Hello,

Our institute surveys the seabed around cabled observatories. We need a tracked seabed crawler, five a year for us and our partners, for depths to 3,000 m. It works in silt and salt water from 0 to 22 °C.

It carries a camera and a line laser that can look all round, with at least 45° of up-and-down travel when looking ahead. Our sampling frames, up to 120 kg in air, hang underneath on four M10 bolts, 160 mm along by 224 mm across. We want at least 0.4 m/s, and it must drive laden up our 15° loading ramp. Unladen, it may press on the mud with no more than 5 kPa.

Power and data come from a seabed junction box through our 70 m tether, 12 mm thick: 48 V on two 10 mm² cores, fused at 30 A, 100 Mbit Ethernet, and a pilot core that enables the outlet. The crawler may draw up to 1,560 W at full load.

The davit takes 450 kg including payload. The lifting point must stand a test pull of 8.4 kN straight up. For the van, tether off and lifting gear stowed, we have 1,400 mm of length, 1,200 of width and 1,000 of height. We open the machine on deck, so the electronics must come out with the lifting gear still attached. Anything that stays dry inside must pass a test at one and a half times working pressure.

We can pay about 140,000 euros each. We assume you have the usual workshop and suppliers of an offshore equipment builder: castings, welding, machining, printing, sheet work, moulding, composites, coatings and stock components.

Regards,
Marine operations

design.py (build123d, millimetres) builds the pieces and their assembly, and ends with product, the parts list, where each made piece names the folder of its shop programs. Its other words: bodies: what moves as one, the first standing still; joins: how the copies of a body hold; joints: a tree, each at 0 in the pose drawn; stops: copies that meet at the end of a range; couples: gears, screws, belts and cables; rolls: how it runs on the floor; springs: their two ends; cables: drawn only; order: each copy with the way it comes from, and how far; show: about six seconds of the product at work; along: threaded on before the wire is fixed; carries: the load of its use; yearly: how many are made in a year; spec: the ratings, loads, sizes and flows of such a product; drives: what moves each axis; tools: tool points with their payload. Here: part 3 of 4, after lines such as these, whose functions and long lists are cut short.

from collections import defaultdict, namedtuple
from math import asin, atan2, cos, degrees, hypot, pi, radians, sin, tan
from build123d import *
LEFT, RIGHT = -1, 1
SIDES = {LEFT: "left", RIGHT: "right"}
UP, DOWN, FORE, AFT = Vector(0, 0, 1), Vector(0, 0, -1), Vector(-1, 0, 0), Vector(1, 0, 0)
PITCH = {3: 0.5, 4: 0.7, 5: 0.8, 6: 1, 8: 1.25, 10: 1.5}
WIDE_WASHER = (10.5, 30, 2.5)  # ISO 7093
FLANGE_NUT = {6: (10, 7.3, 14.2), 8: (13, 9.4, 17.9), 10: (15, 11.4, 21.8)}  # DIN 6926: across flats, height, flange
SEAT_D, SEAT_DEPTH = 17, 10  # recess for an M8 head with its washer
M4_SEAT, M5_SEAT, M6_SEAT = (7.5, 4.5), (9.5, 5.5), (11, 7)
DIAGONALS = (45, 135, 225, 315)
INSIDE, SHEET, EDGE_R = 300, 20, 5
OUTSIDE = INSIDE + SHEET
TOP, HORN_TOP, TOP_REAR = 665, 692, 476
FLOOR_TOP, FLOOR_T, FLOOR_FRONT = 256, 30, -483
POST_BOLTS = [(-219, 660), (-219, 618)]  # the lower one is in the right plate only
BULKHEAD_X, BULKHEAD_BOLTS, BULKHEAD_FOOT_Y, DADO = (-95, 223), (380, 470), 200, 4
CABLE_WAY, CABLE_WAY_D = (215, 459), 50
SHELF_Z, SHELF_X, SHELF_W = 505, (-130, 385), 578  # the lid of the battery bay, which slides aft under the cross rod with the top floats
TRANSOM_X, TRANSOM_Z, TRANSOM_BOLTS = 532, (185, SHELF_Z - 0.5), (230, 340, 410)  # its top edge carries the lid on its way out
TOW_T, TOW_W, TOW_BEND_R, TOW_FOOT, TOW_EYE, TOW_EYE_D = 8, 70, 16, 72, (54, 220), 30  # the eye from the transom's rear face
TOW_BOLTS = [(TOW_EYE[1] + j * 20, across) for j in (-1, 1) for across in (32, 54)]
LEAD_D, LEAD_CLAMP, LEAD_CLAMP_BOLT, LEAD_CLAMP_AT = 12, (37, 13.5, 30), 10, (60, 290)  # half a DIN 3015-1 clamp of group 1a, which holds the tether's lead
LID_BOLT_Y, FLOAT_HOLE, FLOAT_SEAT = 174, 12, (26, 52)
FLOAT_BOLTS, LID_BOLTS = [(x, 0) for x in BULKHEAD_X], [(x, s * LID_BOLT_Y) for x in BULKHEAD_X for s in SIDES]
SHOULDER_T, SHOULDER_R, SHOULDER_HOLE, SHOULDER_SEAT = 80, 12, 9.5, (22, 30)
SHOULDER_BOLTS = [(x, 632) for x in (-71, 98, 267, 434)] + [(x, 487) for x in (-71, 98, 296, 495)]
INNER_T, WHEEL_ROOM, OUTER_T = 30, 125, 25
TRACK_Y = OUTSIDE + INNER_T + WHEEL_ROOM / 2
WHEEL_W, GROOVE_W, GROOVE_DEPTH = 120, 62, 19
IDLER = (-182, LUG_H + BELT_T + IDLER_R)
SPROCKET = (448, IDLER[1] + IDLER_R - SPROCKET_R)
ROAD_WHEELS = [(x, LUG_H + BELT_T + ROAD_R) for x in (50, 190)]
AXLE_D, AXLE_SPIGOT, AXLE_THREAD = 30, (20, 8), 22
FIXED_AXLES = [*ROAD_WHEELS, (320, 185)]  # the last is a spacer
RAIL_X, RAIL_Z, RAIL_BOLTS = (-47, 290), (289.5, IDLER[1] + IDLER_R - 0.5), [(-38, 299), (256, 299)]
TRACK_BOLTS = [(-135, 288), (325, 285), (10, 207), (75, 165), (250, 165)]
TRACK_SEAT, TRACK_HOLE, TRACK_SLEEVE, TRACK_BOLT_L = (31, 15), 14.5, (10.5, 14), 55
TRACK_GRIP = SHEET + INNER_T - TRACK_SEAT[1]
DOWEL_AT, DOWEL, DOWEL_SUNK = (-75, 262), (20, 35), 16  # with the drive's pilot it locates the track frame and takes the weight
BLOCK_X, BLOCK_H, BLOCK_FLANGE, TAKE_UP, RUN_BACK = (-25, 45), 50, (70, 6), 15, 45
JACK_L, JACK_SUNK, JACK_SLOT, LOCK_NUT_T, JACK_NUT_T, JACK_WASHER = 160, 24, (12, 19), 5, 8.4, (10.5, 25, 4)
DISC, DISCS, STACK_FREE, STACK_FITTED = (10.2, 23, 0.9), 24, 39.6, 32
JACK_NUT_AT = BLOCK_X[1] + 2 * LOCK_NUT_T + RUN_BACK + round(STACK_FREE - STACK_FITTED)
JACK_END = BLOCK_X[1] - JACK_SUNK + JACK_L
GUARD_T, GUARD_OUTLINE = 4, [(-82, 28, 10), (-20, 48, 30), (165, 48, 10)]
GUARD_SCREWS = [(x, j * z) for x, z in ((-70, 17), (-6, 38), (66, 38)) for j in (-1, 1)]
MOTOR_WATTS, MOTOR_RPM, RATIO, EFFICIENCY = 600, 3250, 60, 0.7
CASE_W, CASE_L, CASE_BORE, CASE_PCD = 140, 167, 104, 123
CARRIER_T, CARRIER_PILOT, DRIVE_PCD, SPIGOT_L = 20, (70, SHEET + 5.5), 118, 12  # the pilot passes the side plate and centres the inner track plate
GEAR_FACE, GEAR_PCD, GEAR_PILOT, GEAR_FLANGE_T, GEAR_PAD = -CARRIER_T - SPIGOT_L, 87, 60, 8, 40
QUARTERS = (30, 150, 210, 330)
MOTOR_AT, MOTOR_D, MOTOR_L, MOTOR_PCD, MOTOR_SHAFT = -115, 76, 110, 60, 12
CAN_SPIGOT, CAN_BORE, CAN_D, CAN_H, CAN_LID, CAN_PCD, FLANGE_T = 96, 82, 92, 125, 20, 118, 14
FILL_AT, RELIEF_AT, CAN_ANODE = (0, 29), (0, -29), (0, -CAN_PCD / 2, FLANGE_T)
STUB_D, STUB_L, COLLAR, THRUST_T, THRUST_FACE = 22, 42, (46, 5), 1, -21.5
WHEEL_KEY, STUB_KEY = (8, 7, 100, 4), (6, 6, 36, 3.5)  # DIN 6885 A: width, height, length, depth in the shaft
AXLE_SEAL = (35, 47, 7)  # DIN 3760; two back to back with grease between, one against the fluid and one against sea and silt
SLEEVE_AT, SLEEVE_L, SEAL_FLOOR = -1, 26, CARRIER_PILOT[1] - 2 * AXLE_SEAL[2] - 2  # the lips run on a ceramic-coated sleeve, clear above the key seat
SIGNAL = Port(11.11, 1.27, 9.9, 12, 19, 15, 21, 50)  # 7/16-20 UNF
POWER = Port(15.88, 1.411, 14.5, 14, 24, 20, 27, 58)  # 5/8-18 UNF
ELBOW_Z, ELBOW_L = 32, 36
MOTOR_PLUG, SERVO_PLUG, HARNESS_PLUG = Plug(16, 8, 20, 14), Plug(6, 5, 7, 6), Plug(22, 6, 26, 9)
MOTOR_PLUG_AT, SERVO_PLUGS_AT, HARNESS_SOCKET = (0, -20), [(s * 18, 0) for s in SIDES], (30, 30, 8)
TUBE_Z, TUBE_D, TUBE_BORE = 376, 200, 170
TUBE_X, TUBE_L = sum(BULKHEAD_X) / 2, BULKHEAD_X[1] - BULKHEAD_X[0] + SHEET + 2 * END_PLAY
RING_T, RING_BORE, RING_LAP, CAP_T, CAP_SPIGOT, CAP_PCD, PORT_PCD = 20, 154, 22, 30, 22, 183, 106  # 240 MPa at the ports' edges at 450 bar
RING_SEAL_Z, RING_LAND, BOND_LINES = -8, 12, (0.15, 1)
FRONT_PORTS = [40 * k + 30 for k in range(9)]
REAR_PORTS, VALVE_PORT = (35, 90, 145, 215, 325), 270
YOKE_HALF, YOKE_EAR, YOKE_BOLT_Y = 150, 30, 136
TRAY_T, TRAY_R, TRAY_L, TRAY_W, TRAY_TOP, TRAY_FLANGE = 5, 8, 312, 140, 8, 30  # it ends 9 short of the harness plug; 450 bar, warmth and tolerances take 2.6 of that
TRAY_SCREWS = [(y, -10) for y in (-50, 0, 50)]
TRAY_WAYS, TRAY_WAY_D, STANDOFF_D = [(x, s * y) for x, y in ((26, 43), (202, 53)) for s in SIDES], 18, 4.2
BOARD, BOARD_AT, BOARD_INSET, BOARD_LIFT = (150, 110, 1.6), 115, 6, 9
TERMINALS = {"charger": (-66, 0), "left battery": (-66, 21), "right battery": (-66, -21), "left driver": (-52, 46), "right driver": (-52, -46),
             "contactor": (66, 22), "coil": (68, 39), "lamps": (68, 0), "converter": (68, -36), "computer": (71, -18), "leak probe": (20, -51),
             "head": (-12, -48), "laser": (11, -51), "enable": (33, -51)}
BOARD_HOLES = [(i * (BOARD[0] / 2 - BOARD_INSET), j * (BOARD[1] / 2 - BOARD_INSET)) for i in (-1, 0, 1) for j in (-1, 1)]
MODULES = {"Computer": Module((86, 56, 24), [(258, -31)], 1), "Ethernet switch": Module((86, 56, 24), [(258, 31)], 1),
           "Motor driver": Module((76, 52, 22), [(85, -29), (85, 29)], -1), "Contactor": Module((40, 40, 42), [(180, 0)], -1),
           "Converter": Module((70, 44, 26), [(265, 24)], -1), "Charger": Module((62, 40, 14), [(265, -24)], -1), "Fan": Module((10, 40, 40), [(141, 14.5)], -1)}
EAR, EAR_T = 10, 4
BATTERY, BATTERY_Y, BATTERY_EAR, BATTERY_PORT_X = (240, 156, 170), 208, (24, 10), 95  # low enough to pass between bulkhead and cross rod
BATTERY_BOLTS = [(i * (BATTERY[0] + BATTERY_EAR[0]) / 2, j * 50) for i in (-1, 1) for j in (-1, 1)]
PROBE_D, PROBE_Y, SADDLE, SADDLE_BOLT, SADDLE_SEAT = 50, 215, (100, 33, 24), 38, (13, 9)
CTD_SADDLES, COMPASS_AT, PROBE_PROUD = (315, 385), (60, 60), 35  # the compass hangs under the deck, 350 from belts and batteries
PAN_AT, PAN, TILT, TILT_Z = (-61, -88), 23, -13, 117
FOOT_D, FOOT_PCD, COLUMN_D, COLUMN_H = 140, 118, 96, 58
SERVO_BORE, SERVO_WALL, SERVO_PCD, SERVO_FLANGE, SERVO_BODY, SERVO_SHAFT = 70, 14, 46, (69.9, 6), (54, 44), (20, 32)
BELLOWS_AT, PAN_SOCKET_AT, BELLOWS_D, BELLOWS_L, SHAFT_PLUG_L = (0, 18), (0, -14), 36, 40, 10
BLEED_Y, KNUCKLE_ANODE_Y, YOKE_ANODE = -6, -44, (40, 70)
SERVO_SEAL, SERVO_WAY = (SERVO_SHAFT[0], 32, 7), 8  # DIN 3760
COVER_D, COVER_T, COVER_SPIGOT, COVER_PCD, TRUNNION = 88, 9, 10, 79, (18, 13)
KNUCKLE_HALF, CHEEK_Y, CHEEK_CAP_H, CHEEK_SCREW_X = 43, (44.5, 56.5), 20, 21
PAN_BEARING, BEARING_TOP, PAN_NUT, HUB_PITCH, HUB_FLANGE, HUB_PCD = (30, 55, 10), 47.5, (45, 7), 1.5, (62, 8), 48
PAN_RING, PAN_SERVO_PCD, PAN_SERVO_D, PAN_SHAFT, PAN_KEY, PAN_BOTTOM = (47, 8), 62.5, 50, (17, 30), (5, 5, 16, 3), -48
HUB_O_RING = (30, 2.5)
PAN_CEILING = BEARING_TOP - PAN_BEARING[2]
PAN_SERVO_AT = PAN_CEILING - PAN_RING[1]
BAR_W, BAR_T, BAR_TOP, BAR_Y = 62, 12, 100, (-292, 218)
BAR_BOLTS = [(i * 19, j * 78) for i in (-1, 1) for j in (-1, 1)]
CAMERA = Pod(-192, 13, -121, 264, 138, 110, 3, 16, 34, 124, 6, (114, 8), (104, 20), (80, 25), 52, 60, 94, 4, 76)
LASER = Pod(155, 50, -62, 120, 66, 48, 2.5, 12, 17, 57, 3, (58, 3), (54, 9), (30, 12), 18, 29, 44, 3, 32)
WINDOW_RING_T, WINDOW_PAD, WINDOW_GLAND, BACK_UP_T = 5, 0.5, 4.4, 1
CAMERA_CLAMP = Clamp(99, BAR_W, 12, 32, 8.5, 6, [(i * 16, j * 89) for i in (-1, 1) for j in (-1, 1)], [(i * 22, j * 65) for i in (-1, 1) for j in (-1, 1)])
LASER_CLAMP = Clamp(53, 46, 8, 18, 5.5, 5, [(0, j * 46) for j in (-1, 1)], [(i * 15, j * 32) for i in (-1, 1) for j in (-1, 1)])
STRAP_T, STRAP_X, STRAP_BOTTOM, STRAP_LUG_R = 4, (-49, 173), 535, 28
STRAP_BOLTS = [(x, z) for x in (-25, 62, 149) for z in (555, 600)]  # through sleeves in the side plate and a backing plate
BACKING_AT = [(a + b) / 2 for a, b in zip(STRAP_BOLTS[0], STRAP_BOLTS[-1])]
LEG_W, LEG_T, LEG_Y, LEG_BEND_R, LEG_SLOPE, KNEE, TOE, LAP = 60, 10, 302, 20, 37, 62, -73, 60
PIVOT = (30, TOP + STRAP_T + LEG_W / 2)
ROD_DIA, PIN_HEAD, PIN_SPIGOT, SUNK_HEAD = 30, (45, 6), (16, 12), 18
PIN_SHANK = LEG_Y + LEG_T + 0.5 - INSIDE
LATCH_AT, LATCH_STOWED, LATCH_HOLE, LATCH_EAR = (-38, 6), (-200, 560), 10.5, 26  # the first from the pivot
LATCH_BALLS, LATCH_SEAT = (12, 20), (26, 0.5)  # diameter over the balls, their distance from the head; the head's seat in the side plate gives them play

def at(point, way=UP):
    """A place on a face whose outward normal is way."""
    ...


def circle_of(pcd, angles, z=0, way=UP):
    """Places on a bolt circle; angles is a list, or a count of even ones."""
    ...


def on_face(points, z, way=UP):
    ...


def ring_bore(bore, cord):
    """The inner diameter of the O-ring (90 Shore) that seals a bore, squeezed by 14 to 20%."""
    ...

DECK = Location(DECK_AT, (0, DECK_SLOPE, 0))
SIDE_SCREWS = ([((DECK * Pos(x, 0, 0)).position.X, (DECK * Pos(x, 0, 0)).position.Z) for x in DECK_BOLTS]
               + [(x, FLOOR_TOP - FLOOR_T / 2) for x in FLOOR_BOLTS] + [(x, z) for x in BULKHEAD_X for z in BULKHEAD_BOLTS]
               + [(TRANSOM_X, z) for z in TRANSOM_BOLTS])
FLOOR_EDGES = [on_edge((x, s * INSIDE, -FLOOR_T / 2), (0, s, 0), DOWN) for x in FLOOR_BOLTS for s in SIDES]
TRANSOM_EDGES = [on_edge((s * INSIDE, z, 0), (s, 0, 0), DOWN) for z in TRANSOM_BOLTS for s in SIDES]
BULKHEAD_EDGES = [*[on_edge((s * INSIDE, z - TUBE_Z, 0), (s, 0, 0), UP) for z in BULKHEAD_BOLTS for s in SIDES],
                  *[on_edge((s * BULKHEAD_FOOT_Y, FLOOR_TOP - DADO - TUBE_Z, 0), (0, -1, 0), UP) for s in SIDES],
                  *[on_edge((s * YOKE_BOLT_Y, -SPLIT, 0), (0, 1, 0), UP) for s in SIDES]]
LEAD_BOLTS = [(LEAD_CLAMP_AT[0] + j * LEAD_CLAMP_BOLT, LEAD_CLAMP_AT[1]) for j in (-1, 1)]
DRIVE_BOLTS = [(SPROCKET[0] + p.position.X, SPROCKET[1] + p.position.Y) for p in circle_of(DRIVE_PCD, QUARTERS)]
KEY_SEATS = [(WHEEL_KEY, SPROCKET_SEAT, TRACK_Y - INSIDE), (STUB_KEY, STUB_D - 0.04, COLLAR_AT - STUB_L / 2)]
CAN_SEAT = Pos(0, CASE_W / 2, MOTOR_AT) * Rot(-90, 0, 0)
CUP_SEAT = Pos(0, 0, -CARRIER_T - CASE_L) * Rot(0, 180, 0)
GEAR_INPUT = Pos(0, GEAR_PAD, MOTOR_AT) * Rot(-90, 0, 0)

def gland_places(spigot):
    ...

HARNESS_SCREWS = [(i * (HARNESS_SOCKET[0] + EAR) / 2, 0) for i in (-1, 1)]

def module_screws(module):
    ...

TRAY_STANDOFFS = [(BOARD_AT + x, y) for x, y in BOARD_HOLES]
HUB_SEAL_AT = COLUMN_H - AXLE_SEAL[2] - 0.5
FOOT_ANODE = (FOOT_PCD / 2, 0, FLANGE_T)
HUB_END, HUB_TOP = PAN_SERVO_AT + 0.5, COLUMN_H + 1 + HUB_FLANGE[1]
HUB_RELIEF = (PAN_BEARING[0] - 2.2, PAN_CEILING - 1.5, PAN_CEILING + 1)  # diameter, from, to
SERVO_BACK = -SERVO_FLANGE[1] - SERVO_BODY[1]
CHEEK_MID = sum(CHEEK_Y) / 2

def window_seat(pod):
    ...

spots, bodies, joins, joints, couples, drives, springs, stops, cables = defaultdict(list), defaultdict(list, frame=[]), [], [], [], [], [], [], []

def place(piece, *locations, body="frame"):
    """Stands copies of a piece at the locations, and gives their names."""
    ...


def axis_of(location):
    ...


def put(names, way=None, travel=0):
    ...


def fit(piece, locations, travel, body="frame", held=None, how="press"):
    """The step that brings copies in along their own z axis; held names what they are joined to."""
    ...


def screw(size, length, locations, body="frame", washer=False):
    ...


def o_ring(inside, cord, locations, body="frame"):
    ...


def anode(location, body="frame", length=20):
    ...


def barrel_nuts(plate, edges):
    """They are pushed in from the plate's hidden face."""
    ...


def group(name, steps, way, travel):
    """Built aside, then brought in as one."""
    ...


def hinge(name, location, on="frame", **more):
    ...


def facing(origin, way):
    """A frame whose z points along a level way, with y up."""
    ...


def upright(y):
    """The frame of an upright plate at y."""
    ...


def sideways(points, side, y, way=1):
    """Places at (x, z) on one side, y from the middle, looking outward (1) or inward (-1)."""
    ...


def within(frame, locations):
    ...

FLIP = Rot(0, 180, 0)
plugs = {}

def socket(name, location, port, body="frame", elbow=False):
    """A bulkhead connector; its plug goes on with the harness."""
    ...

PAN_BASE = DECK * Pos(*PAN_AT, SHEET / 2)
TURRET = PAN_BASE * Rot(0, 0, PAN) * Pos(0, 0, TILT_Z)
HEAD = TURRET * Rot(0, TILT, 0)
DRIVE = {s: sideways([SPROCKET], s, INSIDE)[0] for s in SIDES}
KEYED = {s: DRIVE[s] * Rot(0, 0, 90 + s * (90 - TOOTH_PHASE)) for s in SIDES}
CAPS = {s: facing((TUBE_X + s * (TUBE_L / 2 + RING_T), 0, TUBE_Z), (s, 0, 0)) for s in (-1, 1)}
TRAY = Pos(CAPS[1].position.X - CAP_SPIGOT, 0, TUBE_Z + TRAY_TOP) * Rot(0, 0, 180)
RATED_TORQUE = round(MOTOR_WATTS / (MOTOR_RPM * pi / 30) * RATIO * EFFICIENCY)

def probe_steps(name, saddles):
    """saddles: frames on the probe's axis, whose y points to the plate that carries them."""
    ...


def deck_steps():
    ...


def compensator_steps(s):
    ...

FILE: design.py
def drive_steps(s):
    side, frame, keyed, out = SIDES[s], DRIVE[s], KEYED[s], Vector(0, s, 0)
    track, rotor, motor, can = f"{side} track", f"{side} rotor", frame * GEAR_INPUT, frame * CAN_SEAT
    carrier = place("Seal carrier", frame)
    gearbox = place("Gearbox case", frame) + place("Gearbox output", keyed, body=track) + place("Gearbox input", motor, body=rotor)
    engine = place("Motor stator", motor) + place("Motor rotor", motor, body=rotor)
    axle, key = place("Drive axle", keyed, body=track), place("Stub key", keyed * Pos(STUB_D / 2 - STUB_KEY[3], 0, KEY_SEATS[1][2]), body=track)
    seals = place("Axle seal", frame * Pos(0, 0, SEAL_FLOOR), frame * Pos(0, 0, SEAL_FLOOR + 2 * AXLE_SEAL[2]) * FLIP)
    joins.extend([key + axle + ["press"], *[[seal, carrier[0], "press"] for seal in seals]])
    hinge(track, facing((SPROCKET[0], s * TRACK_Y, SPROCKET[1]), (0, LEFT, 0)))
    hinge(rotor, motor)
    couples.append({"follows": rotor, "drive": track, "ratio": -s * RATIO, "between": [gearbox[2], gearbox[1]], "unit": True})
    drives.append({"joint": track, "by": engine, "rated": RATED_TORQUE, "peak": 2 * RATED_TORQUE, "speed": 6 * MOTOR_RPM / RATIO, "brake": False})
    return [put(carrier),
            put(place("Thrust washer", frame * Pos(0, 0, THRUST_FACE - THRUST_T)), -out, 15),
            *group(f"{side} axle", [put(axle), fit("Wear sleeve", [keyed * Pos(0, 0, SLEEVE_AT)], 205, track, axle[0])], -out, 245),
            *[put([seal], out, 195) for seal in seals], put(key, keyed.x_axis.direction, 10), put(gearbox, -out, 50),
            screw(6, 20, within(frame, circle_of(GEAR_PCD, QUARTERS, GEAR_FACE - GEAR_FLANGE_T, DOWN))),
            o_ring(ring_bore(CASE_BORE, 3), 3, [frame * Pos(0, 0, GEAR_FACE + SPIGOT_L / 2)]),
            put(place("Gear housing", frame), -out, 140),
            screw(6, 30, within(frame, circle_of(CASE_PCD, 6, -M6_SEAT[1]))),
            put(engine, UP, 60), screw(5, 120, within(motor, circle_of(MOTOR_PCD, DIAGONALS, MOTOR_L))),
            fit("Motor plug", [motor * Pos(*MOTOR_PLUG_AT, MOTOR_L)], 15, held=engine[0]),
            *group(f"{side} motor can", [put(place("Motor can", can)), o_ring(ring_bore(CAN_SPIGOT, 3), 3, [can * Pos(0, 0, -SPIGOT_L / 2)]),
                                         socket(f"{side} drive", can * Pos(0, 0, CAN_H) * Rot(0, 0, 90 - 90 * s), POWER, elbow=True)], UP, 105),
            screw(6, 30, within(can, circle_of(CAN_PCD, DIAGONALS, FLANGE_T)), washer=True),
            *group(f"{side} compensator", compensator_steps(s), -out, 20),
            screw(6, 30, within(frame * CUP_SEAT, circle_of(CASE_PCD, 6, FLANGE_T)), washer=True),
            *anode(can * Pos(CAN_ANODE)), fit("Fill plug", [can * Pos(*FILL_AT, CAN_H)], 25), fit("Relief valve", [can * Pos(*RELIEF_AT, CAN_H)], 15)]


def drive_unit_steps(s):
    """A filled drive comes up into the finished frame, its axle in the side plate's slot."""
    name = f"{SIDES[s]} drive"
    return [{"group": name, "steps": drive_steps(s)}, {"put": [f"@{name}"], "path": [(0, -s * (CARRIER_PILOT[1] + 1), 0), (0, 0, -360)]},
            screw(8, 30, sideways(DRIVE_BOLTS, s, OUTSIDE - SEAT_DEPTH), washer=True)]


def frame_steps():
    floor, cradles, stern = Pos(0, 0, FLOOR_TOP), [facing((x, 0, TUBE_Z), AFT) for x in BULKHEAD_X], facing((TRANSOM_X, 0, 0), AFT)
    steps = [put(place("Main plate", floor)), barrel_nuts(floor, FLOOR_EDGES),
             put(place("Bulkhead", *cradles), UP, 20), *[barrel_nuts(cradle, BULKHEAD_EDGES) for cradle in cradles],
             screw(8, 55, on_face([(x, s * BULKHEAD_FOOT_Y) for x in BULKHEAD_X for s in SIDES], FLOOR_TOP - FLOOR_T, DOWN), washer=True)]
    for s, side in SIDES.items():
        steps.append(put(place(f"{side.title()} side plate", upright(s * INSIDE)), (0, s, 0), 30))
        if s == LEFT:
            steps += [*group("deck", deck_steps(), (0, RIGHT, 0), 20), put(place("Transom", stern), AFT, 80), barrel_nuts(stern, TRANSOM_EDGES)]
        steps.append(screw(8, 40, sideways(SIDE_SCREWS, s, OUTSIDE - SEAT_DEPTH), washer=True))
    eye = Pos(TRANSOM_X + SHEET / 2, 0, 0) * upright(0)
    return steps + [put(place("Tether eye", eye), AFT, 20), screw(8, 40, [eye * at((TOW_T, *p), AFT) for p in TOW_BOLTS]),
                    fit("Flange nut", [eye * at((-SHEET, *p), FORE) for p in TOW_BOLTS], 15),
                    fit("Sensor post", [upright(INSIDE)], 20), screw(8, 30, sideways(POST_BOLTS, RIGHT, OUTSIDE - SEAT_DEPTH), washer=True)]


INNER_FACE, OUTER_FACE = TRACK_Y - WHEEL_ROOM / 2, TRACK_Y + WHEEL_ROOM / 2
SCREW_SEAT = WHEEL_ROOM / 2 + OUTER_T - SEAT_DEPTH


def wheel_steps(piece, name, s, centre):
    """A wheel with its two bushes, turned by the belt."""
    wheel = place(piece, *sideways([centre], s, TRACK_Y), body=name)
    hinge(name, facing((centre[0], s * TRACK_Y, centre[1]), (0, LEFT, 0)))
    number = (s + 3) // 2
    couples.append({"follows": name, "drive": f"{SIDES[s]} track", "between": [wheel[0], f"Sprocket-{number}"], "belt": f"Belt-{number}"})
    return [put(wheel), *[fit("Axle bush", sideways([centre], s, TRACK_Y + j * WHEEL_W / 2, j), 30, name, wheel[0]) for j in (-1, 1)]]


def at_idler(s, y, way):
    """A frame on the idler's axis whose x runs aft, looking outward (1) or inward (-1)."""
    return Location(Plane((IDLER[0], s * y, IDLER[1]), x_dir=AFT, z_dir=(0, s * way, 0)))


def tensioner_steps(block):
    """The jack screw is locked in its block; the two nuts behind it set the disc springs, which bear on the window's end."""
    stack_at = JACK_NUT_AT + JACK_NUT_T + JACK_WASHER[2]
    parts = [("Jack screw", JACK_END), ("Lock nut", BLOCK_X[1]), ("Lock nut", JACK_NUT_AT - LOCK_NUT_T), ("Jack nut", JACK_NUT_AT),
             ("Jack washer", stack_at - JACK_WASHER[2]), ("Disc spring stack", stack_at), ("Jack washer", stack_at + STACK_FITTED)]
    return [put(place("Tension block", block)),
            *[fit(piece, [block * Location(Plane((x, 0, OUTER_T / 2), x_dir=(0, 1, 0), z_dir=AFT))], max(JACK_END - x, JACK_SUNK) + 5) for piece, x in parts]]


def idler_steps(s):
    side, out = SIDES[s], Vector(0, s, 0)
    steps = [put(place("Fixed axle", *sideways([IDLER], s, TRACK_Y))), *group(f"{side} idler", wheel_steps("Idler", f"{side} idler", s, IDLER), out, 140)]
    for j in (-1, 1):
        block = at_idler(s, TRACK_Y + j * WHEEL_ROOM / 2, j)
        steps += [*group(f"{side} tensioner {j}", tensioner_steps(block), out * j, 15), screw(8, 25, [block * Pos(0, 0, OUTER_T - SEAT_DEPTH)], washer=True)]
    return steps


def track_nuts(s, piece, y):
    """Those over the main plate come down through the open hull; the others are reached from below."""
    over, under = ([p for p in TRACK_BOLTS if (p[1] > FLOOR_TOP) == high] for high in (True, False))
    return [{"put": place(piece, *sideways(over, s, y, -1)), "path": [(0, -s * 50, 0), (0, 0, 500)]}, fit(piece, sideways(under, s, y, -1), 20)]


def track_steps(s):
    side, out, track = SIDES[s], Vector(0, s, 0), f"{SIDES[s]} track"
    inner, outer = place(f"{side.title()} inner plate", upright(s * INNER_FACE)), place(f"{side.title()} outer plate", upright(s * OUTER_FACE))
    backing = [put(inner), fit("Axle bush", sideways([SPROCKET], s, INNER_FACE), 30, held=inner[0]),
               put(place("Belt rail", Pos(0, s * TRACK_Y, 0)), out, 20), fit("Fixed axle", sideways(FIXED_AXLES, s, TRACK_Y), 20),
               screw(8, 25, sideways(FIXED_AXLES, s, TRACK_Y - SCREW_SEAT, -1), washer=True),
               screw(8, 40, sideways(RAIL_BOLTS, s, TRACK_Y - SCREW_SEAT, -1), washer=True)]
    key = place("Wheel key", KEYED[s] * Pos(AXLE_D / 2 - WHEEL_KEY[3], 0, KEY_SEATS[0][2]), body=track)
    joins.append([key[0], f"Drive axle-{(s + 3) // 2}", "press"])
    guard = at_idler(s, OUTER_FACE + OUTER_T, 1)
    steps = [fit("Dowel", sideways([DOWEL_AT], s, OUTSIDE - DOWEL_SUNK), 20, held=f"{side.title()} side plate-1"),
             *group(f"{side} track frame", backing, out, 200),
             fit("Track sleeve", sideways(TRACK_BOLTS, s, INSIDE), TRACK_GRIP + TRACK_SEAT[1] + 5),
             fit("Track bolt", sideways(TRACK_BOLTS, s, INSIDE + TRACK_GRIP), TRACK_BOLT_L + TRACK_SEAT[1]),
             *track_nuts(s, "Wide washer", INSIDE), *track_nuts(s, "Track nut", INSIDE - WIDE_WASHER[2]),
             put(key, KEYED[s].x_axis.direction, 12), fit("Sprocket", [KEYED[s] * Pos(0, 0, TRACK_Y - INSIDE)], 160, track)]
    for k, centre in enumerate(ROAD_WHEELS, 1):
        steps += group(f"{side} road wheel {k}", wheel_steps("Road wheel", f"{side} road wheel {k}", s, centre), out, 140)
    return steps + [*group(f"{side} idler unit", idler_steps(s), out, 160),
                    {"put": place("Belt", upright(s * TRACK_Y)), "in_place": "wound"},
                    *group(f"{side} track cover", [put(outer), fit("Axle bush", sideways([SPROCKET], s, OUTER_FACE, -1), 30, held=outer[0])], out, 40),
                    screw(8, 25, sideways(FIXED_AXLES, s, TRACK_Y + SCREW_SEAT), washer=True),
                    screw(8, 40, sideways(RAIL_BOLTS, s, TRACK_Y + SCREW_SEAT), washer=True),
                    fit("Tensioner cover", [guard], 15), fit("Cover screw", within(guard, on_face(GUARD_SCREWS, GUARD_T)), 18)]


def cap_steps(piece, frame, port, angles, names):
    return [put(place(piece, frame)), o_ring(ring_bore(RING_BORE, 3.5), 3.5, [frame * Pos(0, 0, z) for z in gland_places(CAP_SPIGOT)]),
            *[socket(f"cap {name}", frame * spot, port) for name, spot in zip(names, circle_of(PORT_PCD, angles, CAP_T))]]


def module_frames(name):
    module = MODULES[name]
    return [TRAY * Pos(x, y, 0) if module.face > 0 else TRAY * Pos(x, y, -TRAY_T) * Rot(180, 0, 0) for x, y in module.spots]


BOARD_FRAME = TRAY * Pos(BOARD_AT, 0, BOARD_LIFT)
HARNESS = CAPS[-1] * Pos(0, 0, -CAP_SPIGOT) * FLIP
FRONT_LEADS = ["left lamp", "camera", "laser", "right lamp", "CTD probe", "Compass", "switch", "spare", "pan-tilt"]

def control_steps():
    rear, front = CAPS[1], CAPS[-1]
    steps = [*cap_steps("Rear cap", rear, POWER, REAR_PORTS, ["right battery", "tether", "left battery", "left drive", "right drive"]),
             fit("Relief valve", within(rear, circle_of(PORT_PCD, [VALVE_PORT], CAP_T)), 15),
             *group("tray", [put(place("Electronics tray", TRAY)),
                             {**fit("Standoff", within(TRAY, on_face(TRAY_STANDOFFS, -TRAY_T)), 15, held="Electronics tray-1"), "from": tuple(DOWN)},
                             fit("Grommet", within(TRAY, on_face(TRAY_WAYS, 0)), 12, held="Electronics tray-1", how="snap")], FORE, 20),
             screw(5, 12, within(rear, on_face(TRAY_SCREWS, -CAP_SPIGOT - TRAY_T, DOWN)))]
    for name, module in MODULES.items():
        frames = module_frames(name)
        steps += [fit(name, frames, 30), screw(3, 8, [f * p for f in frames for p in on_face(module_screws(module), EAR_T)])]
    tube = place("Control tube", front * Pos(0, 0, -RING_T - TUBE_L))
    rings = []
    for end, cap in CAPS.items():
        seat = cap * Pos(0, 0, -RING_T)
        ring = place("End ring", seat)
        joins.append(ring + tube + ["glue"])
        rings += group(f"end ring {end}", [put(ring), o_ring(ring_bore(TUBE_BORE, 2.5), 2.5, [seat * Pos(0, 0, RING_SEAL_Z)])], axis_of(cap), 35)
    cap_screws = [screw(6, 40, within(cap, circle_of(CAP_PCD, 6, CAP_T)), washer=True) for cap in (rear, front)]
    # The loom's plug is pushed home with the front cap held a hand's width off the tube; its loop folds in above the modules.
    closure = [*cap_steps("Front cap", front, SIGNAL, FRONT_PORTS, FRONT_LEADS), fit("Harness socket", [HARNESS], 15),
               screw(3, 8, within(HARNESS, on_face(HARNESS_SCREWS, EAR_T))),
               fit("Harness plug", [HARNESS * Pos(0, 0, HARNESS_SOCKET[2])], 12, held="Harness socket-1")]
    return steps + [fit("Power board", [BOARD_FRAME], 20), screw(3, 8, within(BOARD_FRAME, on_face(BOARD_HOLES, BOARD[2]))),
                    *group("tube", [put(tube), *rings], FORE, 360), cap_screws[0], *group("front cap", closure, FORE, 45), cap_screws[1]]


def payload_steps():
    """With lid and straps off, the control housing comes up out of its cradles, aft from under the cross rod, and out; the bail stays on."""
    clamps = place("Tube clamp", *[facing((x, 0, TUBE_Z), AFT) for x in BULKHEAD_X])
    joins.extend([clamp, "Control tube-1", "clamp"] for clamp in clamps)
    return [*probe_steps("CTD probe", [Pos(BULKHEAD_X[0] - SHEET / 2 - SADDLE[1], PROBE_Y, z) * Rot(0, 0, -90) for z in CTD_SADDLES]),
            {"group": "control housing", "steps": control_steps()}, {"put": ["@control housing"], "path": [(0, 0, 196), (226, 0, 0), (0, 0, 250)]}, put(clamps, UP, 330),
            screw(8, 60, on_face([(x, s * YOKE_BOLT_Y) for x in BULKHEAD_X for s in SIDES], TUBE_Z + YOKE_EAR), washer=True)]


def battery_steps(s):
    """With the lid off, a pack comes up, aft from under the cross rod, and out; the bail stays on."""
    pack = Pos(TUBE_X, s * BATTERY_Y, FLOOR_TOP)
    unit = [put(place("Battery", pack)), socket(f"{SIDES[s]} battery", pack * Pos(BATTERY_PORT_X, 0, BATTERY[2]), POWER, elbow=True)]
    return [{"group": f"{SIDES[s]} battery", "steps": unit}, {"put": [f"@{SIDES[s]} battery"], "path": [(0, 0, SHELF_Z - FLOOR_TOP + 3), (150, 0, 0), (0, 0, 300)]},
            screw(8, 40, within(pack, on_face(BATTERY_BOLTS, BATTERY_EAR[1])), washer=True)]


def pod_frames(pod):
    front = HEAD * facing((pod.front, pod.y, pod.z), AFT)
    return front, front * Pos(0, 0, pod.length - pod.cap_t)


def pod_steps(name, pod):
    (front, cap), body = pod_frames(pod), "tilt"
    ring, inside, forward = front * Pos(0, 0, pod.recess[1]) * FLIP, cap * Pos(0, 0, -pod.spigot) * FLIP, -axis_of(front)
    insert = [put(place(f"{name} cap", cap, body=body)), o_ring(ring_bore(pod.bore, pod.cord), pod.cord, [cap * Pos(0, 0, z) for z in gland_places(pod.spigot)], body),
              socket(name.lower(), cap * Pos(0, 0, pod.cap_t), SIGNAL, body), fit(f"{name} module", [inside], 15, body),
              screw(pod.ring_screw, 10, within(inside, circle_of(pod.module_pcd, 2, 4)), body)]
    return [put(place(f"{name} pod", front, body=body)),
            put(place(f"{name} window pad", front * Pos(0, 0, window_seat(pod) - WINDOW_PAD), body=body), forward, 50),
            put(place(f"{name} window", front * Pos(0, 0, pod.recess[1]), body=body), forward, 50),
            put(place(f"{name} back-up ring", front * Pos(0, 0, pod.recess[1] + WINDOW_GLAND - BACK_UP_T), body=body), forward, 30),
            o_ring(pod.window[0], 2.5, [front * Pos(0, 0, pod.recess[1] + (WINDOW_GLAND - BACK_UP_T) / 2)], body), fit(f"{name} window ring", [ring], 25, body),
            screw(pod.ring_screw, 10, within(ring, circle_of(pod.ring_pcd, 4, WINDOW_RING_T)), body),
            *group(f"{name} insert", insert, -forward, pod.length - pod.wall + 10),
            screw(pod.screw, {6: 20, 3: 14}[pod.screw], within(cap, circle_of(pod.pcd, 4, pod.cap_t - pod.screw - 1)), body)]


def cover_steps(piece, frame, body, fittings=lambda: []):
    cover = [put(place(piece, frame, body=body)), o_ring(ring_bore(SERVO_BORE, 2.5), 2.5, [frame * Pos(0, 0, -COVER_SPIGOT / 2)], body), *fittings()]
    return [*group(piece.lower(), cover, axis_of(frame), 15), screw(4, 12, within(frame, circle_of(COVER_PCD, DIAGONALS, COVER_T - M4_SEAT[1])), body)]


PAN_COVER = PAN_BASE * Pos(0, 0, PAN_BOTTOM) * FLIP
PAN_HUB = PAN_BASE * Rot(0, 0, PAN)
KNUCKLE = TURRET * upright(0)


def servo_drive(axis, servo):
    drives.append({"joint": axis, "by": servo, "rated": 8, "peak": 18, "speed": 30, "brake": True})


def knuckle_steps():
    """The tilt actuator's lead is drawn out through the housing's foot and the hub before the cover goes on."""
    up, body, face, back = axis_of(HEAD), "tilt", KNUCKLE * Pos(0, 0, -KNUCKLE_HALF) * FLIP, COVER_D / 2 + 1
    housing, seat = place("Tilt housing", KNUCKLE, body="pan"), face * Pos(0, 0, -SERVO_WALL)
    servo = place("Servo case", seat, body="pan") + place("Servo output", seat * Rot(0, 0, TILT - 90), body=body)
    caps = place("Yoke cap", *[HEAD * Pos(0, s * CHEEK_MID, 0) * Rot(-90, 0, 0) for s in SIDES], body=body)
    servo_drive("tilt", servo)
    joins.append([caps[1], servo[1], "clamp"])
    return [put(housing), fit("Servo seal", [face * Pos(0, 0, -SERVO_SEAL[2] - 0.5)], 12, "pan", housing[0]), put(servo, -axis_of(face), 100),
            fit("Sealing screw", within(face, circle_of(SERVO_PCD, 4, -M4_SEAT[1])), 18, "pan"),
            fit("Shaft plug", [HEAD * at((0, KNUCKLE_HALF - SERVO_WALL + SERVO_SHAFT[1] - SHAFT_PLUG_L, 0), (0, RIGHT, 0))], 15, body, servo[1]),
            o_ring(*HUB_O_RING, [PAN_HUB * Pos(0, 0, HUB_TOP + 0.4 * HUB_O_RING[1])], "pan"), put(place("Pan hub", PAN_HUB, body="pan"), -axis_of(DECK), 15),
            screw(5, 12, within(PAN_HUB, circle_of(HUB_PCD, DIAGONALS, HUB_TOP - HUB_FLANGE[1] + M5_SEAT[1], DOWN)), "pan"),
            *cover_steps("Tilt cover", KNUCKLE * Pos(0, 0, KNUCKLE_HALF - COVER_T), "pan"),
            fit("Bleed screw", [KNUCKLE * at((back, BLEED_Y, 0), AFT)], 15, "pan"), *anode(KNUCKLE * at((back, KNUCKLE_ANODE_Y, 0), AFT), "pan"),
            put(place("Tilt bush", HEAD * upright(-CHEEK_Y[0]) * FLIP, body=body), axis_of(KNUCKLE), 15),
            put(place("Yoke", HEAD, body=body), up, 60), put(caps, -up, 30),
            screw(5, 30, within(HEAD, on_face([(i * CHEEK_SCREW_X, s * CHEEK_MID) for i in SIDES for s in SIDES], -CHEEK_CAP_H, DOWN)), body),
            fit("Set screw", [HEAD * at((0, CHEEK_MID, -SERVO_SHAFT[0] / 2 - 9), DOWN)], 15, body), *anode(HEAD * at((BAR_W / 2, *YOKE_ANODE), AFT), body)]


def pan_steps():
    """From below, onto the hub. The tilt lead's plug, which the lead enters endwise, passes the hollow shaft with 1 to spare;
    both leads are plugged in before the cover, which has its socket already, goes on."""
    down, seat, outside = -axis_of(DECK), Pos(0, 0, PAN_SERVO_AT), PAN_COVER * Pos(0, 0, COVER_T)
    housing, race = place("Pan housing", PAN_BASE), Pos(0, 0, PAN_CEILING)
    bearing = place("Pan bearing outer", PAN_BASE * race) + place("Pan bearing inner", PAN_HUB * race, body="pan")
    servo = place("Pan servo case", PAN_BASE * seat) + place("Pan servo output", PAN_HUB * seat, body="pan")
    servo_drive("pan", servo)
    joins.append([bearing[0], housing[0], "press"])
    column = [put(housing), fit("Axle seal", [PAN_BASE * Pos(0, 0, HUB_SEAL_AT)], 12, held=housing[0]), put(bearing, down, 100), *anode(PAN_BASE * Pos(FOOT_ANODE))]
    return [*group("pan column", column, down, 50), fit("Hub nut", [PAN_HUB * race * FLIP], 90, "pan"), put(place("Bearing clamp", PAN_BASE * seat), down, 90),
            put(servo, down, 110), screw(3, 20, within(PAN_BASE * seat, circle_of(PAN_SERVO_PCD, 6, -SERVO_FLANGE[1], DOWN))),
            fit("Servo plug", within(PAN_BASE * seat, on_face(SERVO_PLUGS_AT, SERVO_BACK, DOWN)), 35, held=servo[0]),
            *cover_steps("Pan cover", PAN_COVER, "frame", lambda: [socket("pan-tilt", outside * Pos(*PAN_SOCKET_AT) * Rot(0, 0, 180), SIGNAL, elbow=True),
                                                                   fit("Bellows", [outside * Pos(*BELLOWS_AT)], 16)])]


def head_steps():
    up, body = axis_of(HEAD), "tilt"
    # The unit's whole travel. Its limits depend on the pan: all of the tilt is free with the head panned 90 to the right; elsewhere the controller
    # keeps the pods off deck and side plates (53 of tilt looking ahead, 82 panned to the left). The stop takes the power off both actuators.
    hinge("pan", PAN_BASE, range=[-180 - PAN, 180 - PAN])
    hinge("tilt", TURRET * at((0, 0, 0), (0, 1, 0)), "pan", range=[-90 - TILT, 90 - TILT], after={"pan": -90 - PAN})
    unit = [*knuckle_steps(), *pan_steps()]
    bar = [put(place("Sensor bar", HEAD * Pos(0, 0, BAR_TOP), body=body))]
    for name, pod, clamp in (("Camera", CAMERA, CAMERA_CLAMP), ("Laser", LASER, LASER_CLAMP)):
        seat = HEAD * facing((0, pod.y, pod.z), AFT)
        bar += [put(place(f"{name} clamp", seat, body=body), -up, 20),
                screw(6, 25, within(HEAD, on_face([(x, pod.y + y) for x, y in clamp.hang], BAR_TOP)), body),
                *group(f"{name} pod", pod_steps(name, pod), -up, pod.d), put(place(f"{name} clamp cap", seat * Rot(0, 0, 180), body=body), -up, pod.d),
                screw(clamp.screw, {6: 50, 5: 30}[clamp.screw], within(HEAD, on_face([(x, pod.y + y) for x, y in clamp.pinch], pod.z - clamp.ear, DOWN)), body, True)]
        joins.extend([f"{name} {half}-1", f"{name} pod-1", "clamp"] for half in ("clamp", "clamp cap"))
    foot_screws = screw(6, 35, within(PAN_BASE, circle_of(FOOT_PCD, DIAGONALS, -SHEET, DOWN)), washer=True)
    return [*group("pan-tilt unit", unit, axis_of(DECK), 110), {"put": foot_screws["put"], "path": [tuple(-130 * axis_of(DECK)), tuple(250 * FORE)]},
            *group("sensor bar", bar, up, 170), screw(8, 25, within(HEAD, on_face(BAR_BOLTS, BAR_TOP)), body, True)]


def plug_steps():
    return [fit("Switch plug" if name == "cap switch" else ("Power " if port is POWER else "Signal ") + ("angle plug" if elbow else "plug"), [location], 14, body)
            for name, (location, port, body, elbow) in sorted(plugs.items(), key=lambda plug: plug[1][0].position.Z)]


LEAD_AXIS = (TRANSOM_X + SHEET / 2 + LEAD_CLAMP[1], *LEAD_CLAMP_AT)


def lead_clamp_steps():
    """The clamp holds the tether's lead beside the eye, so that nothing pulls on its plug."""
    halves = [Pos(LEAD_AXIS) * Rot(0, 0, turn) for turn in (90, -90)]
    heads, nuts = ([at((x, y, z), way) for y, z in LEAD_BOLTS] for x, way in ((LEAD_AXIS[0] + LEAD_CLAMP[1], AFT), (TRANSOM_X - SHEET / 2, FORE)))
    return [*[put(place("Lead clamp", half), AFT, 30) for half in halves], screw(6, 60, heads, washer=True), fit("Clamp nut", nuts, 15)]


def flank_steps(s):
    """Each strap is bolted metal to metal, through sleeves, to its backing plate, so that the polyethylene carries the lift in bearing and needn't keep a preload."""
    side = SIDES[s].title()
    return [fit("Strap sleeve", sideways(STRAP_BOLTS, s, INSIDE), 25),
            put(place(f"{side} load strap", upright(s * INSIDE)), UP, 140), fit("Strap screw", sideways(STRAP_BOLTS, s, INSIDE - STRAP_T, -1), 45),
            fit("Backing plate", sideways([BACKING_AT], s, OUTSIDE), 20), fit("Flange nut", sideways(STRAP_BOLTS, s, OUTSIDE + STRAP_T), 15),
            put(place(f"{side} shoulder", upright(s * OUTSIDE)), (0, s, 0), 30),
            screw(8, 70, sideways(SHOULDER_BOLTS, s, OUTSIDE + SHOULDER_T - SHOULDER_SEAT[1]), washer=True)]


def lid_steps():
    """With its four screws out, the lid slides aft from under the cross rod and lifts off; the bail stays on."""
    top, seat = Pos(0, 0, TOP), TOP - FLOAT_SEAT[1]
    lid = [put(place("Float shelf", Pos(0, 0, SHELF_Z))), put(place("Front float", top) + place("Rear float", top), UP, 20), screw(10, 110, on_face(FLOAT_BOLTS, seat), washer=True)]
    return [{"group": "lid", "steps": lid}, {"put": ["@lid"], "path": [(240, 0, 0), (0, 0, 200)]}, screw(10, 140, on_face(LID_BOLTS, seat), washer=True)]


def bail_steps():
    pivot = Pos(PIVOT[0], 0, PIVOT[1])
    # A crane's hook or the latch pins, which are drawn stowed, hold the bail upright; let go, it falls aft onto the straps.
    hinge("bail", pivot * at((0, 0, 0), (0, 1, 0)), range=[0, 90], holds_by="posed")
    legs = [place(f"{side.title()} bail leg", pivot * upright(s * LEG_Y), body="bail")[0] for s, side in SIDES.items()]
    eye, brace = place("Bail eye", pivot * upright(0), body="bail"), place("Bail brace", pivot * facing((0, 0, 0), AFT), body="bail")
    joins.extend([leg, other, "weld"] for leg in legs for other in eye + brace)  # TIG fillets under argon
    stops.extend({"joint": "bail", "at": angle, "between": [legs[0], "Left load strap-1"]} for angle in (0, 90))
    weldment = [put(eye), *[put([leg], (0, s, 0), 30) for s, leg in zip(SIDES, legs)], put(brace, DOWN, 40),
                *[fit("Bail bush", sideways([PIVOT], s, LEG_Y, -1), 15, "bail", leg) for s, leg in zip(SIDES, legs)]]
    steps = [put(place("Cross rod", pivot * upright(0)), UP, 50), *group("bail", weldment, UP, 70)]
    for s in SIDES:
        steps += [fit("Bail pin", sideways([PIVOT], s, INSIDE), 35), fit("Pin screw", sideways([PIVOT], s, INSIDE + PIN_SHANK + PIN_HEAD[1]), 50),
                  fit("Latch pin", sideways([LATCH_STOWED], s, OUTSIDE - LATCH_SEAT[1]), 40, held=f"{SIDES[s].title()} side plate-1", how="snap")]
    return steps


order = [*frame_steps(), *[step for steps in (flank_steps, drive_unit_steps, track_steps) for s in SIDES for step in steps(s)],
         *payload_steps(), *head_steps(), *bail_steps(), *[step for s in SIDES for step in battery_steps(s)], *plug_steps(), *lead_clamp_steps(), *lid_steps()]

# Tether: 70 m of 2 x 10 mm2 (0.24 ohm), 100 Mbit Ethernet and a pilot core, from a junction box on the seabed or from a ship in the shallows; 48 V, fused there at 30 A.
#   At full output the charger draws 19.4 A, 20.7 from a source 5% low, and it limits itself to 22 A, which is 73% of the fuse.
#   The tether ends at the charger, which has a 30 A fuse too, blocks any current back into the tether, makes up the 5 V that the tether drops, and holds the bus at 48 V (4.0 V a cell).
#   At full current it loses 25 W through its base into the tray, and reaches about 75 C in the deep sea; when hotter, it turns itself down.
# 48 V, 33 A at most: from the charger (17 A) and from two 48 V packs side by side behind a 40 A fuse; each pack balances and guards its own cells. The power board feeds
#   the contactor, and behind it two 20 A fuses and the motor drivers (14 A each; each driver's lead carries three phases of 30 A peak, the Hall encoder
#   and the winding's thermistor, by which the driver folds its current back from 100 C and cuts it at 120 C, as when it works on deck)
#   and a 3 A fuse for the head (1 A): the pan and tilt actuators, whose own drivers read their encoders and talk RS-485 to the switch, and the laser;
#   a 5 A fuse and a switch for the two lamps (2.9 A); a 5 A fuse for the converter (0.6 A), the contactor's coil and the watchdog's 5 V regulator.
# 12 V, 1 A: converter to switch, fan and the two probes (RS-232 to the switch), and through the switch to the camera, with its data.
# 5 V, 2 A: converter to the computer, which commands the drivers and reads the packs by CAN, and sends the watchdog its heartbeat.
# Stop: the operator's stop button or a lost link ends the heartbeat; the watchdog then drops the contactor, which takes the power off all four drives and the laser,
#   and the actuators' spring brakes close.
# Laser (class 3B, 0.02 A): it has a terminal and a transistor of its own on the board, which a resistor holds off. The computer lights it only on the operator's
#   command, and only while the CTD probe reads sea water and more than 1 m of depth.
# On and off: both packs, the charger and, by the pilot core, the tether's outlet give power only while one enable loop is closed. It runs through the switch plug
#   on the front cap and a latching relay on the board, and needs no power from the board. Pulling the plug makes the crawler dead, tethered or not.
#   Water on the leak probe throws the relay, which stays open without power until it is reset on the bench. The computer puts the packs to sleep by CAN,
#   and the charger wakes them. The spare port has a blank plug.

SHEATH, TETHER_BLUE, SLING = "black rubber", "#1f6fb0 plastic", "#e2603a plastic"


def via(frame, point, way=None, body="frame"):
    """A point of a cable in a frame's coordinates, with its direction if that is set."""
    return body, (frame * Pos(*point)).position, way and (frame * Pos(*way)).position - frame.position


def free(*points):
    return [via(Pos(), p[:3], p[3] if len(p) > 3 else None) for p in points]


def tail(name, way=1):
    """Where a lead leaves (1) or enters (-1) its plug."""
    location, port, body, elbow = plugs[name]
    return via(location, (ELBOW_L, 0, ELBOW_Z + 1), (way, 0, 0), body) if elbow else via(location, (0, 0, port.length), (0, 0, way), body)


def pigtail(name):
    """A bulkhead connector's wires, to where they leave the cap."""
    location, port, body, _ = plugs[name]
    return [via(location, (0, 0, z), (0, 0, -1), body) for z in (-port.stud, -CAP_T - CAP_SPIGOT)]


def cable(d, finish, *points):
    through = []
    for k, (body, point, way) in enumerate(points):
        before, after = points[max(k - 1, 0)][1], points[min(k + 1, len(points) - 1)][1]
        way = way or sum(((b - a).normalized() for a, b in ((before, point), (point, after)) if a != b), Vector())
        through.append([body, tuple(point), tuple(way.normalized())])
    cables.append({"d": d, "finish": finish, "through": through})


def terminal(name, way):
    """A wire that leaves (1) or enters (-1) a terminal of the board, over the nearest edge."""
    x, y = TERMINALS[name]
    out = Vector(x, 0) if BOARD[0] / 2 - abs(x) < BOARD[1] / 2 - abs(y) else Vector(0, y)
    return via(BOARD_FRAME, (x, y, BOARD[2] + 3), tuple(way * out.normalized()))


def on_tray(*points):
    return [via(TRAY, p[:3], p[3] if len(p) > 3 else None) for p in points]


def from_above(name, x):
    """Down in front of the control housing, then into a plug on its front cap."""
    end = tail(f"cap {name}", -1)
    return [via(Pos(), (x, end[1].Y, end[1].Z + end[1].X - x), DOWN), end]


X, Z = (1, 0, 0), (0, 0, 1)
BACK_X, BACK_Z = (-1, 0, 0), (0, 0, -1)
# Taut, the grip is 715 from the eye and at most 820 from the clamp, whichever way the tether leads. The lead between grip and clamp is 955 long, and hangs in a loop.
GRIP, HOOK, IN_LINE, TOW_X = (551, 50, 905), (552, 50, 830), (626, 45, 660), TRANSOM_X + SHEET / 2 + TOW_EYE[0]
cable(16, "#17325c plastic", *free((GRIP[0] + 10, GRIP[1], 1350), (*GRIP, BACK_Z)))
cable(LEAD_D, TETHER_BLUE, *free((*GRIP, BACK_Z), (596, 48, 770), (*IN_LINE, BACK_Z)))
cable(30, "#17325c plastic", *free((*IN_LINE, BACK_Z), (*IN_LINE[:2], IN_LINE[2] - 115, BACK_Z)))
cable(LEAD_D, TETHER_BLUE, *free((*IN_LINE[:2], IN_LINE[2] - 115, BACK_Z), (618, 130, 380), (606, 180, 235, BACK_Z), (581, 120, 170, (-0.4, -1, 0)),
                                 *[(*LEAD_AXIS[:2], LEAD_AXIS[2] + rise, Z) for rise in (-55, LEAD_CLAMP[2] / 2)], (558, 46, 378),
                                 (500, 14, 429, (-1, -0.3, 0))), tail("cap tether", -1))
cable(7, "stainless steel", *free((*GRIP, BACK_X), (541, 50, 893, BACK_Z), (537, 50, 838, BACK_Z), (HOOK[0], HOOK[1], HOOK[2] - 8, X), (567, 50, 838, Z), (561, 50, 893, Z), (*GRIP, BACK_X)))
cable(14, SLING, *free(HOOK, (535, 50, 790, BACK_Z), (538, 42, 640), (560, 10, 480), (TOW_X - 6, 42, 290, BACK_Z), (TOW_X, 0, TOW_EYE[1] + 6, (0, -1, 0)),
                       (TOW_X + 2, -42, 290, Z), (586, -4, 480), (572, 40, 640), (568, 50, 790, Z), HOOK))

for s, side in SIDES.items():
    y, motor = s * (INSIDE + MOTOR_AT), DRIVE[s] * GEAR_INPUT
    cable(10, SHEATH, tail(f"{side} drive"), *free((360, y - s * 6, 417, (0, -s * 0.3, -1)), (378, s * 148, 376), (410, s * 112, 360, (0.6, -s * 0.7, -0.3)), (405, s * 62, 348, (-0.6, -s * 0.8, 0))),
          tail(f"cap {side} drive", -1))
    cable(10, SHEATH, tail(f"{side} battery"), *free((BULKHEAD_X[1] + SHEET, s * (BATTERY_Y - 2), CABLE_WAY[1], (1, -s * 0.2, 0)), (310, s * 150, 459), (388, s * 115, 442, (0.8, -s * 0.5, -0.3)),
                                                    (394, s * 58, 413, (-0.7, -s * 0.6, -0.25))), tail(f"cap {side} battery", -1))
    # One turn of spare lead lets the can be lifted clear of the motor, and its plug be reached.
    cable(5, SHEATH, via(DRIVE[s] * CAN_SEAT, (0, 0, CAN_H - POWER.stud), BACK_Z),
          *[via(motor, (x, y, MOTOR_L + 11), way) for x, y, way in ((17, 0, X), (32, 14, (0, 1, 0)), (8, 35, BACK_X), (-31, -2, (0, -1, 0)))],
          via(motor, (MOTOR_PLUG_AT[0] - MOTOR_PLUG.d / 2, MOTOR_PLUG_AT[1], MOTOR_L + 10), X))
    cable(7, SHEATH, tail(f"{side} lamp"), *free((-250, s * 228, 560, BACK_Z), (-272, s * 165, 445), (-258, s * 72, 402)), tail(f"cap {side} lamp", -1))
# The pods' spare length hangs under the deck, and is drawn up as the head pans.
cable(7, SHEATH, tail("camera"), *free((-138, -132, 838), (-190, -62, 884), (-262, 20, 845), (-278, 62, 760), (-277, 22, 620), (-335, -90, 470), (-335, -120, 390),
                                       (-282, -112, 348, (1, 0.5, 0)), (-250, -38, 375, (0, 0.4, 1))), tail("cap camera", -1))
cable(7, SHEATH, tail("laser"), *free((-315, 108, 858), (-278, 100, 800), (-285, 100, 720), (-288, 96, 600), (-318, -45, 440), (-315, -88, 362),
                                      (-274, -76, 308, (0.8, 1, 0)), (-248, 12, 370, (0, 0.3, 1))), tail("cap laser", -1))
cable(7, SHEATH, tail("pan-tilt"), *free((-350, -85, 555)), *from_above("pan-tilt", -280))
cable(7, SHEATH, tail("CTD probe"), *free((-178, 180, 525, (-0.7, -1, 0)), (-238, 85, 480)), *from_above("CTD probe", -250))
cable(7, SHEATH, tail("Compass"), *free((-222, 55, 545, BACK_Z), (-262, 38, 470)), *from_above("Compass", -272))

# In the pan housing: the socket's lead, with a turn to spare, and the tilt actuator's, which twists in the hollow shaft
PLUG_Z, PLUG_X = PAN_SERVO_AT + SERVO_BACK - SERVO_PLUG.height, SERVO_PLUGS_AT[1][0]
cable(2, SHEATH, via(plugs["pan-tilt"][0], (0, 0, -SIGNAL.stud), BACK_Z), via(PAN_BASE, (*PAN_SOCKET_AT, PAN_BOTTOM + COVER_SPIGOT - 1), Z),
      *[via(PAN_BASE, (x, y, PLUG_Z - drop), way) for x, y, drop, way in ((9, -18, 3, (1, -0.3, 0)), (30, 0, 3, (0, 1, 0)), (6, 28, 6, BACK_X), (-PLUG_X, 9, 9, (0, -1, 0)))],
      via(PAN_BASE, (-PLUG_X, 0, PLUG_Z), Z))
cable(2, SHEATH, via(PAN_BASE, (PLUG_X, 0, PLUG_Z), BACK_Z), via(PAN_BASE, (PLUG_X / 2, 0, PLUG_Z - PLUG_X / 2), BACK_X), via(PAN_BASE, (0, 0, PLUG_Z), Z),
      via(PAN_HUB, (0, 0, HUB_TOP), Z, "pan"), via(TURRET, (0, 0, -SERVO_BODY[0] / 2), Z, "pan"))
for name, pod in (("camera", CAMERA), ("laser", LASER)):
    cable(3, SHEATH, via(plugs[name][0], (0, 0, -SIGNAL.stud), BACK_Z, "tilt"), via(plugs[name][0], (0, 0, -pod.cap_t - pod.spigot - 12), BACK_Z, "tilt"))

RED, GREY = "red plastic", "grey plastic"
cable(5, RED, *pigtail("cap tether"), *on_tray((70, -42, 42), (160, -64, 24), (196, -73.5, -3, (0.8, 0, -1)), (234, -40, -13, X)))
cable(5, RED, *on_tray((234, -30, -13, BACK_X), (200, -48, -36), (172, -73.5, -3, (-0.4, 0, 1)), (130, -52, 38), (52, -30, 36), (24, -12, 24, (0, 0.7, -0.7))), terminal("charger", -1))
cable(3, GREY, *pigtail("cap tether"), *on_tray((60, 0, 54, X), (170, 14, 50), (215, 22, 14, X)))
cable(1.5, GREY, *pigtail("cap tether"), *on_tray((60, -28, 56, X), (130, -40, 50), (141, -63, 22, BACK_Z)), terminal("enable", -1))  # the pilot core
cable(1.5, GREY, *on_tray((234, -36, -8, BACK_X), (212, -46, -14), (200, -57, -1.5, Z), (184, -63, 12, BACK_X), (160, -63, 14, BACK_X)), terminal("enable", -1))  # the charger's
for s, side in SIDES.items():
    cable(5, RED, *pigtail(f"cap {side} battery"), terminal(f"{side} battery", -1))
    cable(1.5, GREY, *pigtail(f"cap {side} battery"), *on_tray((60, -10 - s * 10, 62, X), (132, -46 + 2 * s, 48), (146 + 2 * s, -64, 22, BACK_Z)), terminal("enable", -1))
    cable(1.5, GREY, *pigtail(f"cap {side} battery"), *on_tray((60, 4 - s * 10, 64, X), (180, -20 + 2 * s, 46), (215, -30 + 2 * s, 18, X)))
    cable(4, RED, terminal(f"{side} driver", 1), *on_tray((48, -s * 64, 16, BACK_X), (26, -s * 43, -2, BACK_Z), (47, -s * 43, -21, X)))
    cable(5, SHEATH, *pigtail(f"cap {side} drive"), *on_tray((47, -s * 20, -19, X)))
    cable(2, GREY, *on_tray((215, -48 + 3 * s, 12, BACK_X), (202, -52 + 3 * s, -1.5, BACK_Z), (180, -40 + 3 * s, -18, BACK_X), (142, -30 + 3 * s, -20, BACK_X),
                            *([(123, -30 + 3 * s, -20, BACK_X)] if s == RIGHT else [(131, -10, -20, (0, 1, 0)), (123, 10, -20, BACK_X)])))
cable(4, RED, terminal("contactor", 1), *on_tray((204, 51, -2, BACK_Z), (198, 44, -28), (186, 20, -38, (0, -1, 0))))
cable(2, RED, terminal("coil", 1), *on_tray((199, 56, -1.5, BACK_Z), (184, 46, -18), (172, 20, -20, (0, -1, 0))))
cable(2.5, RED, terminal("converter", 1), *on_tray((205, -55, -1.5, BACK_Z), (213, -40, -26), (216, -4, -26, (0, 1, 0)), (230, 10, -22, X)))
cable(1.5, GREY, terminal("leak probe", 1), *on_tray((135, -74, -1.5, BACK_Z), (135, -48, -68), (135, 0, 1 - TRAY_TOP - TUBE_BORE / 2, (0, 1, 0))))  # its bare ends lie in the bilge
cable(2, GREY, terminal("computer", 1), *on_tray((215, -18, 14, X)))
cable(2, RED, *on_tray((300, 42, -12, X), (TRAY_L + 6, 42, -1.5, Z), (301, 45, 12, BACK_X)))
cable(2, RED, *on_tray((300, 10, -26, X), (310, -24, -26), (TRAY_L + 6, -44, -1.5, Z), (301, -45, 12, BACK_X)))
cable(2, GREY, *on_tray((222, -12, 24, Z), (222, 0, 32, (0, 1, 0)), (222, 12, 24, BACK_Z)))
for finish, y in ((RED, 31), (SHEATH, 28)):  # the fan's two wires
    cable(1.5, finish, *on_tray((230, y, -10, BACK_X), (146, y, -10, BACK_X)))

# The front cap's wires end in the harness socket. From its plug a loom runs, with a loop of 140 to spare, to the board and the switch.
for name in (name for name in FRONT_LEADS if name != "spare"):
    port = (HARNESS.inverse() * plugs[f"cap {name}"][0]).position
    side = 1 if port.Y > 0 else -1
    cable(2, GREY, *pigtail(f"cap {name}"), via(HARNESS, (0.65 * port.X, side * max(0.8 * abs(port.Y), 26), 9)),
          via(HARNESS, (0.22 * port.X, side * HARNESS_SOCKET[1] / 2, 5), (0, -side, 0)))
FORK = (245, 0, 38, BACK_X)
cable(6, SHEATH, via(HARNESS, (0, HARNESS_PLUG.d / 2, HARNESS_SOCKET[2] + HARNESS_PLUG.height / 2), (0, 1, 0)),
      *on_tray((325, 0, 26, Z), (300, 0, 52, BACK_X), (278, 0, 52, BACK_X), (256, 22, 48, (0, 1, 0)), (278, 44, 42, X), (300, 22, 39, (0, -1, 0)), (278, 0, 38, BACK_X), FORK))
cable(2.5, RED, *on_tray(FORK, (215, 0, 36)), terminal("lamps", -1))
cable(2, RED, *on_tray(FORK, (170, -32, 54), (112, -52, 46), (103, -66, 22, BACK_Z)), terminal("head", -1))
cable(1.5, RED, *on_tray(FORK, (175, -28, 50), (134, -48, 42), (126, -65, 22, BACK_Z)), terminal("laser", -1))
cable(1.5, GREY, *on_tray(FORK, (185, -40, 42), (152, -64, 22, BACK_Z)), terminal("enable", -1))
cable(3, GREY, *on_tray(FORK, (232, 12, 38, (0, 1, 0)), (232, 26, 24, BACK_Z)))

# What is made, and what is bought

YELLOW, WHITE, BLACK, TITANIUM, ANODISED = "#f0a41c plastic", "#ecebe4 plastic", "black plastic", "titanium", "black anodised"
MADE = {
    ("HDPE", YELLOW): ["Left side plate", "Right side plate", "Deck", "Sensor post", "Transom"],
    ("HDPE", WHITE): ["Main plate", "Bulkhead", "Tube clamp", "Float shelf"],
    ("HDPE", BLACK): ["Left inner plate", "Right inner plate", "Left outer plate", "Right outer plate", "Belt rail"],
    ("foam", WHITE): ["Front float", "Rear float", "Left shoulder", "Right shoulder"],
    ("acetal (POM)", BLACK): ["Sprocket", "Idler", "Road wheel", "Tension block", "Tensioner cover", "Gear housing", "Compensator cup", "Compensator piston", "Probe saddle",
                              "Probe cap", "Camera clamp", "Camera clamp cap", "Laser clamp", "Laser clamp cap", "Camera window ring", "Laser window ring"],
    ("titanium grade 2", TITANIUM): ["Fixed axle", "Drive axle", "Seal carrier", "Front cap", "Rear cap", "Camera pod", "Camera cap", "Laser pod", "Laser cap",
                                     "Left bail leg", "Right bail leg", "Bail brace", "Bail eye", "Left load strap", "Right load strap", "Backing plate", "Cross rod", "Bail pin", "Tether eye"],
    ("titanium grade 5", TITANIUM): ["End ring"],
    ("aluminium 6061-T6", ANODISED): ["Motor can", "Pan housing", "Pan cover", "Pan hub", "Tilt housing", "Tilt cover", "Yoke", "Yoke cap", "Sensor bar"],
    ("aluminium 5052-H32", "aluminium"): ["Electronics tray"],
    ("aluminium 6061-T6", "aluminium"): ["Bearing clamp"],
    ("stainless steel 316", "stainless steel"): ["Lamp bracket", "Compensator spring"],
    ("FR4", "green"): ["Power board"],
}


def thread(d, pitch, spot, length, male=False):
    return {"male": male, "d": d, "pitch": pitch, "from": tuple(spot.position), "to": tuple((spot * Pos(0, 0, -length)).position)}


def port_thread(port, z):
    return [thread(port.thread, port.pitch, Pos(0, 0, z), port.stud + 2)]


def bought(name, finish, material, grams=None, threads=None):
    return {"bought": name, "finish": finish, "material": material, **({"grams": grams} if grams else {}), **({"threads": threads} if threads else {})}


def stainless(name, **more):
    return bought(name, "stainless steel", "stainless steel 316", **more)


def lock_nut(size):
    height = FLANGE_NUT[size][1]
    return stainless(f"prevailing-torque flange nut DIN 6926 M{size} A4", threads=[thread(size, PITCH[size], Pos(0, 0, height), height)])


def connector(kind, port, rating):
    nose = thread(port.nose, 1.5, Pos(0, 0, 20), 11)
    return {f"{kind} socket": stainless(f"wet-mate bulkhead connector, {rating}, 600 bar, with O-ring", threads=[thread(port.thread, port.pitch, Pos(), port.stud, True), {**nose, "male": True}]),
            **{f"{kind} {form}": bought(f"wet-mate cable {form}, keyed, {rating}, with locking sleeve", BLACK, "PA6", threads=[nose]) for form in ("plug", "angle plug")},
            **({"Switch plug": bought("wet-mate shorting plug, keyed, with locking sleeve", BLACK, "PA6", threads=[nose])} if port is SIGNAL else {})}


GEARBOX = f"right-angle planetary gearbox {RATIO}:1, size 80, hollow output {STUB_D}, 160 N m peak, for running in fluid"
MOTOR = f"brushless motor 48 V {MOTOR_WATTS} W {MOTOR_RPM} rpm with Hall encoder and winding thermistor, for running in fluid"
SERVO, PAN_SERVO = (f"hollow-shaft servo actuator 48 V 20 W, strain wave 100:1, {shaft}, with driver, spring brake and absolute encoder, for running in fluid"
                    for shaft in (f"shaft {SERVO_SHAFT[0]} with flat, lead with end-entry plug", f"keyed shaft {PAN_SHAFT[0]}, two sockets"))

PAN_RACE = "crossed roller bearing {}x{}x{}, preloaded".format(*PAN_BEARING)
pieces = {name: {"folder": name.lower().replace(" ", "_"), "material": material, "finish": finish} for (material, finish), names in MADE.items() for name in names}
pieces["Pan hub"]["threads"] = [thread(PAN_BEARING[0], HUB_PITCH, Pos(0, 0, HUB_RELIEF[1]), HUB_RELIEF[1] - HUB_END, True)]
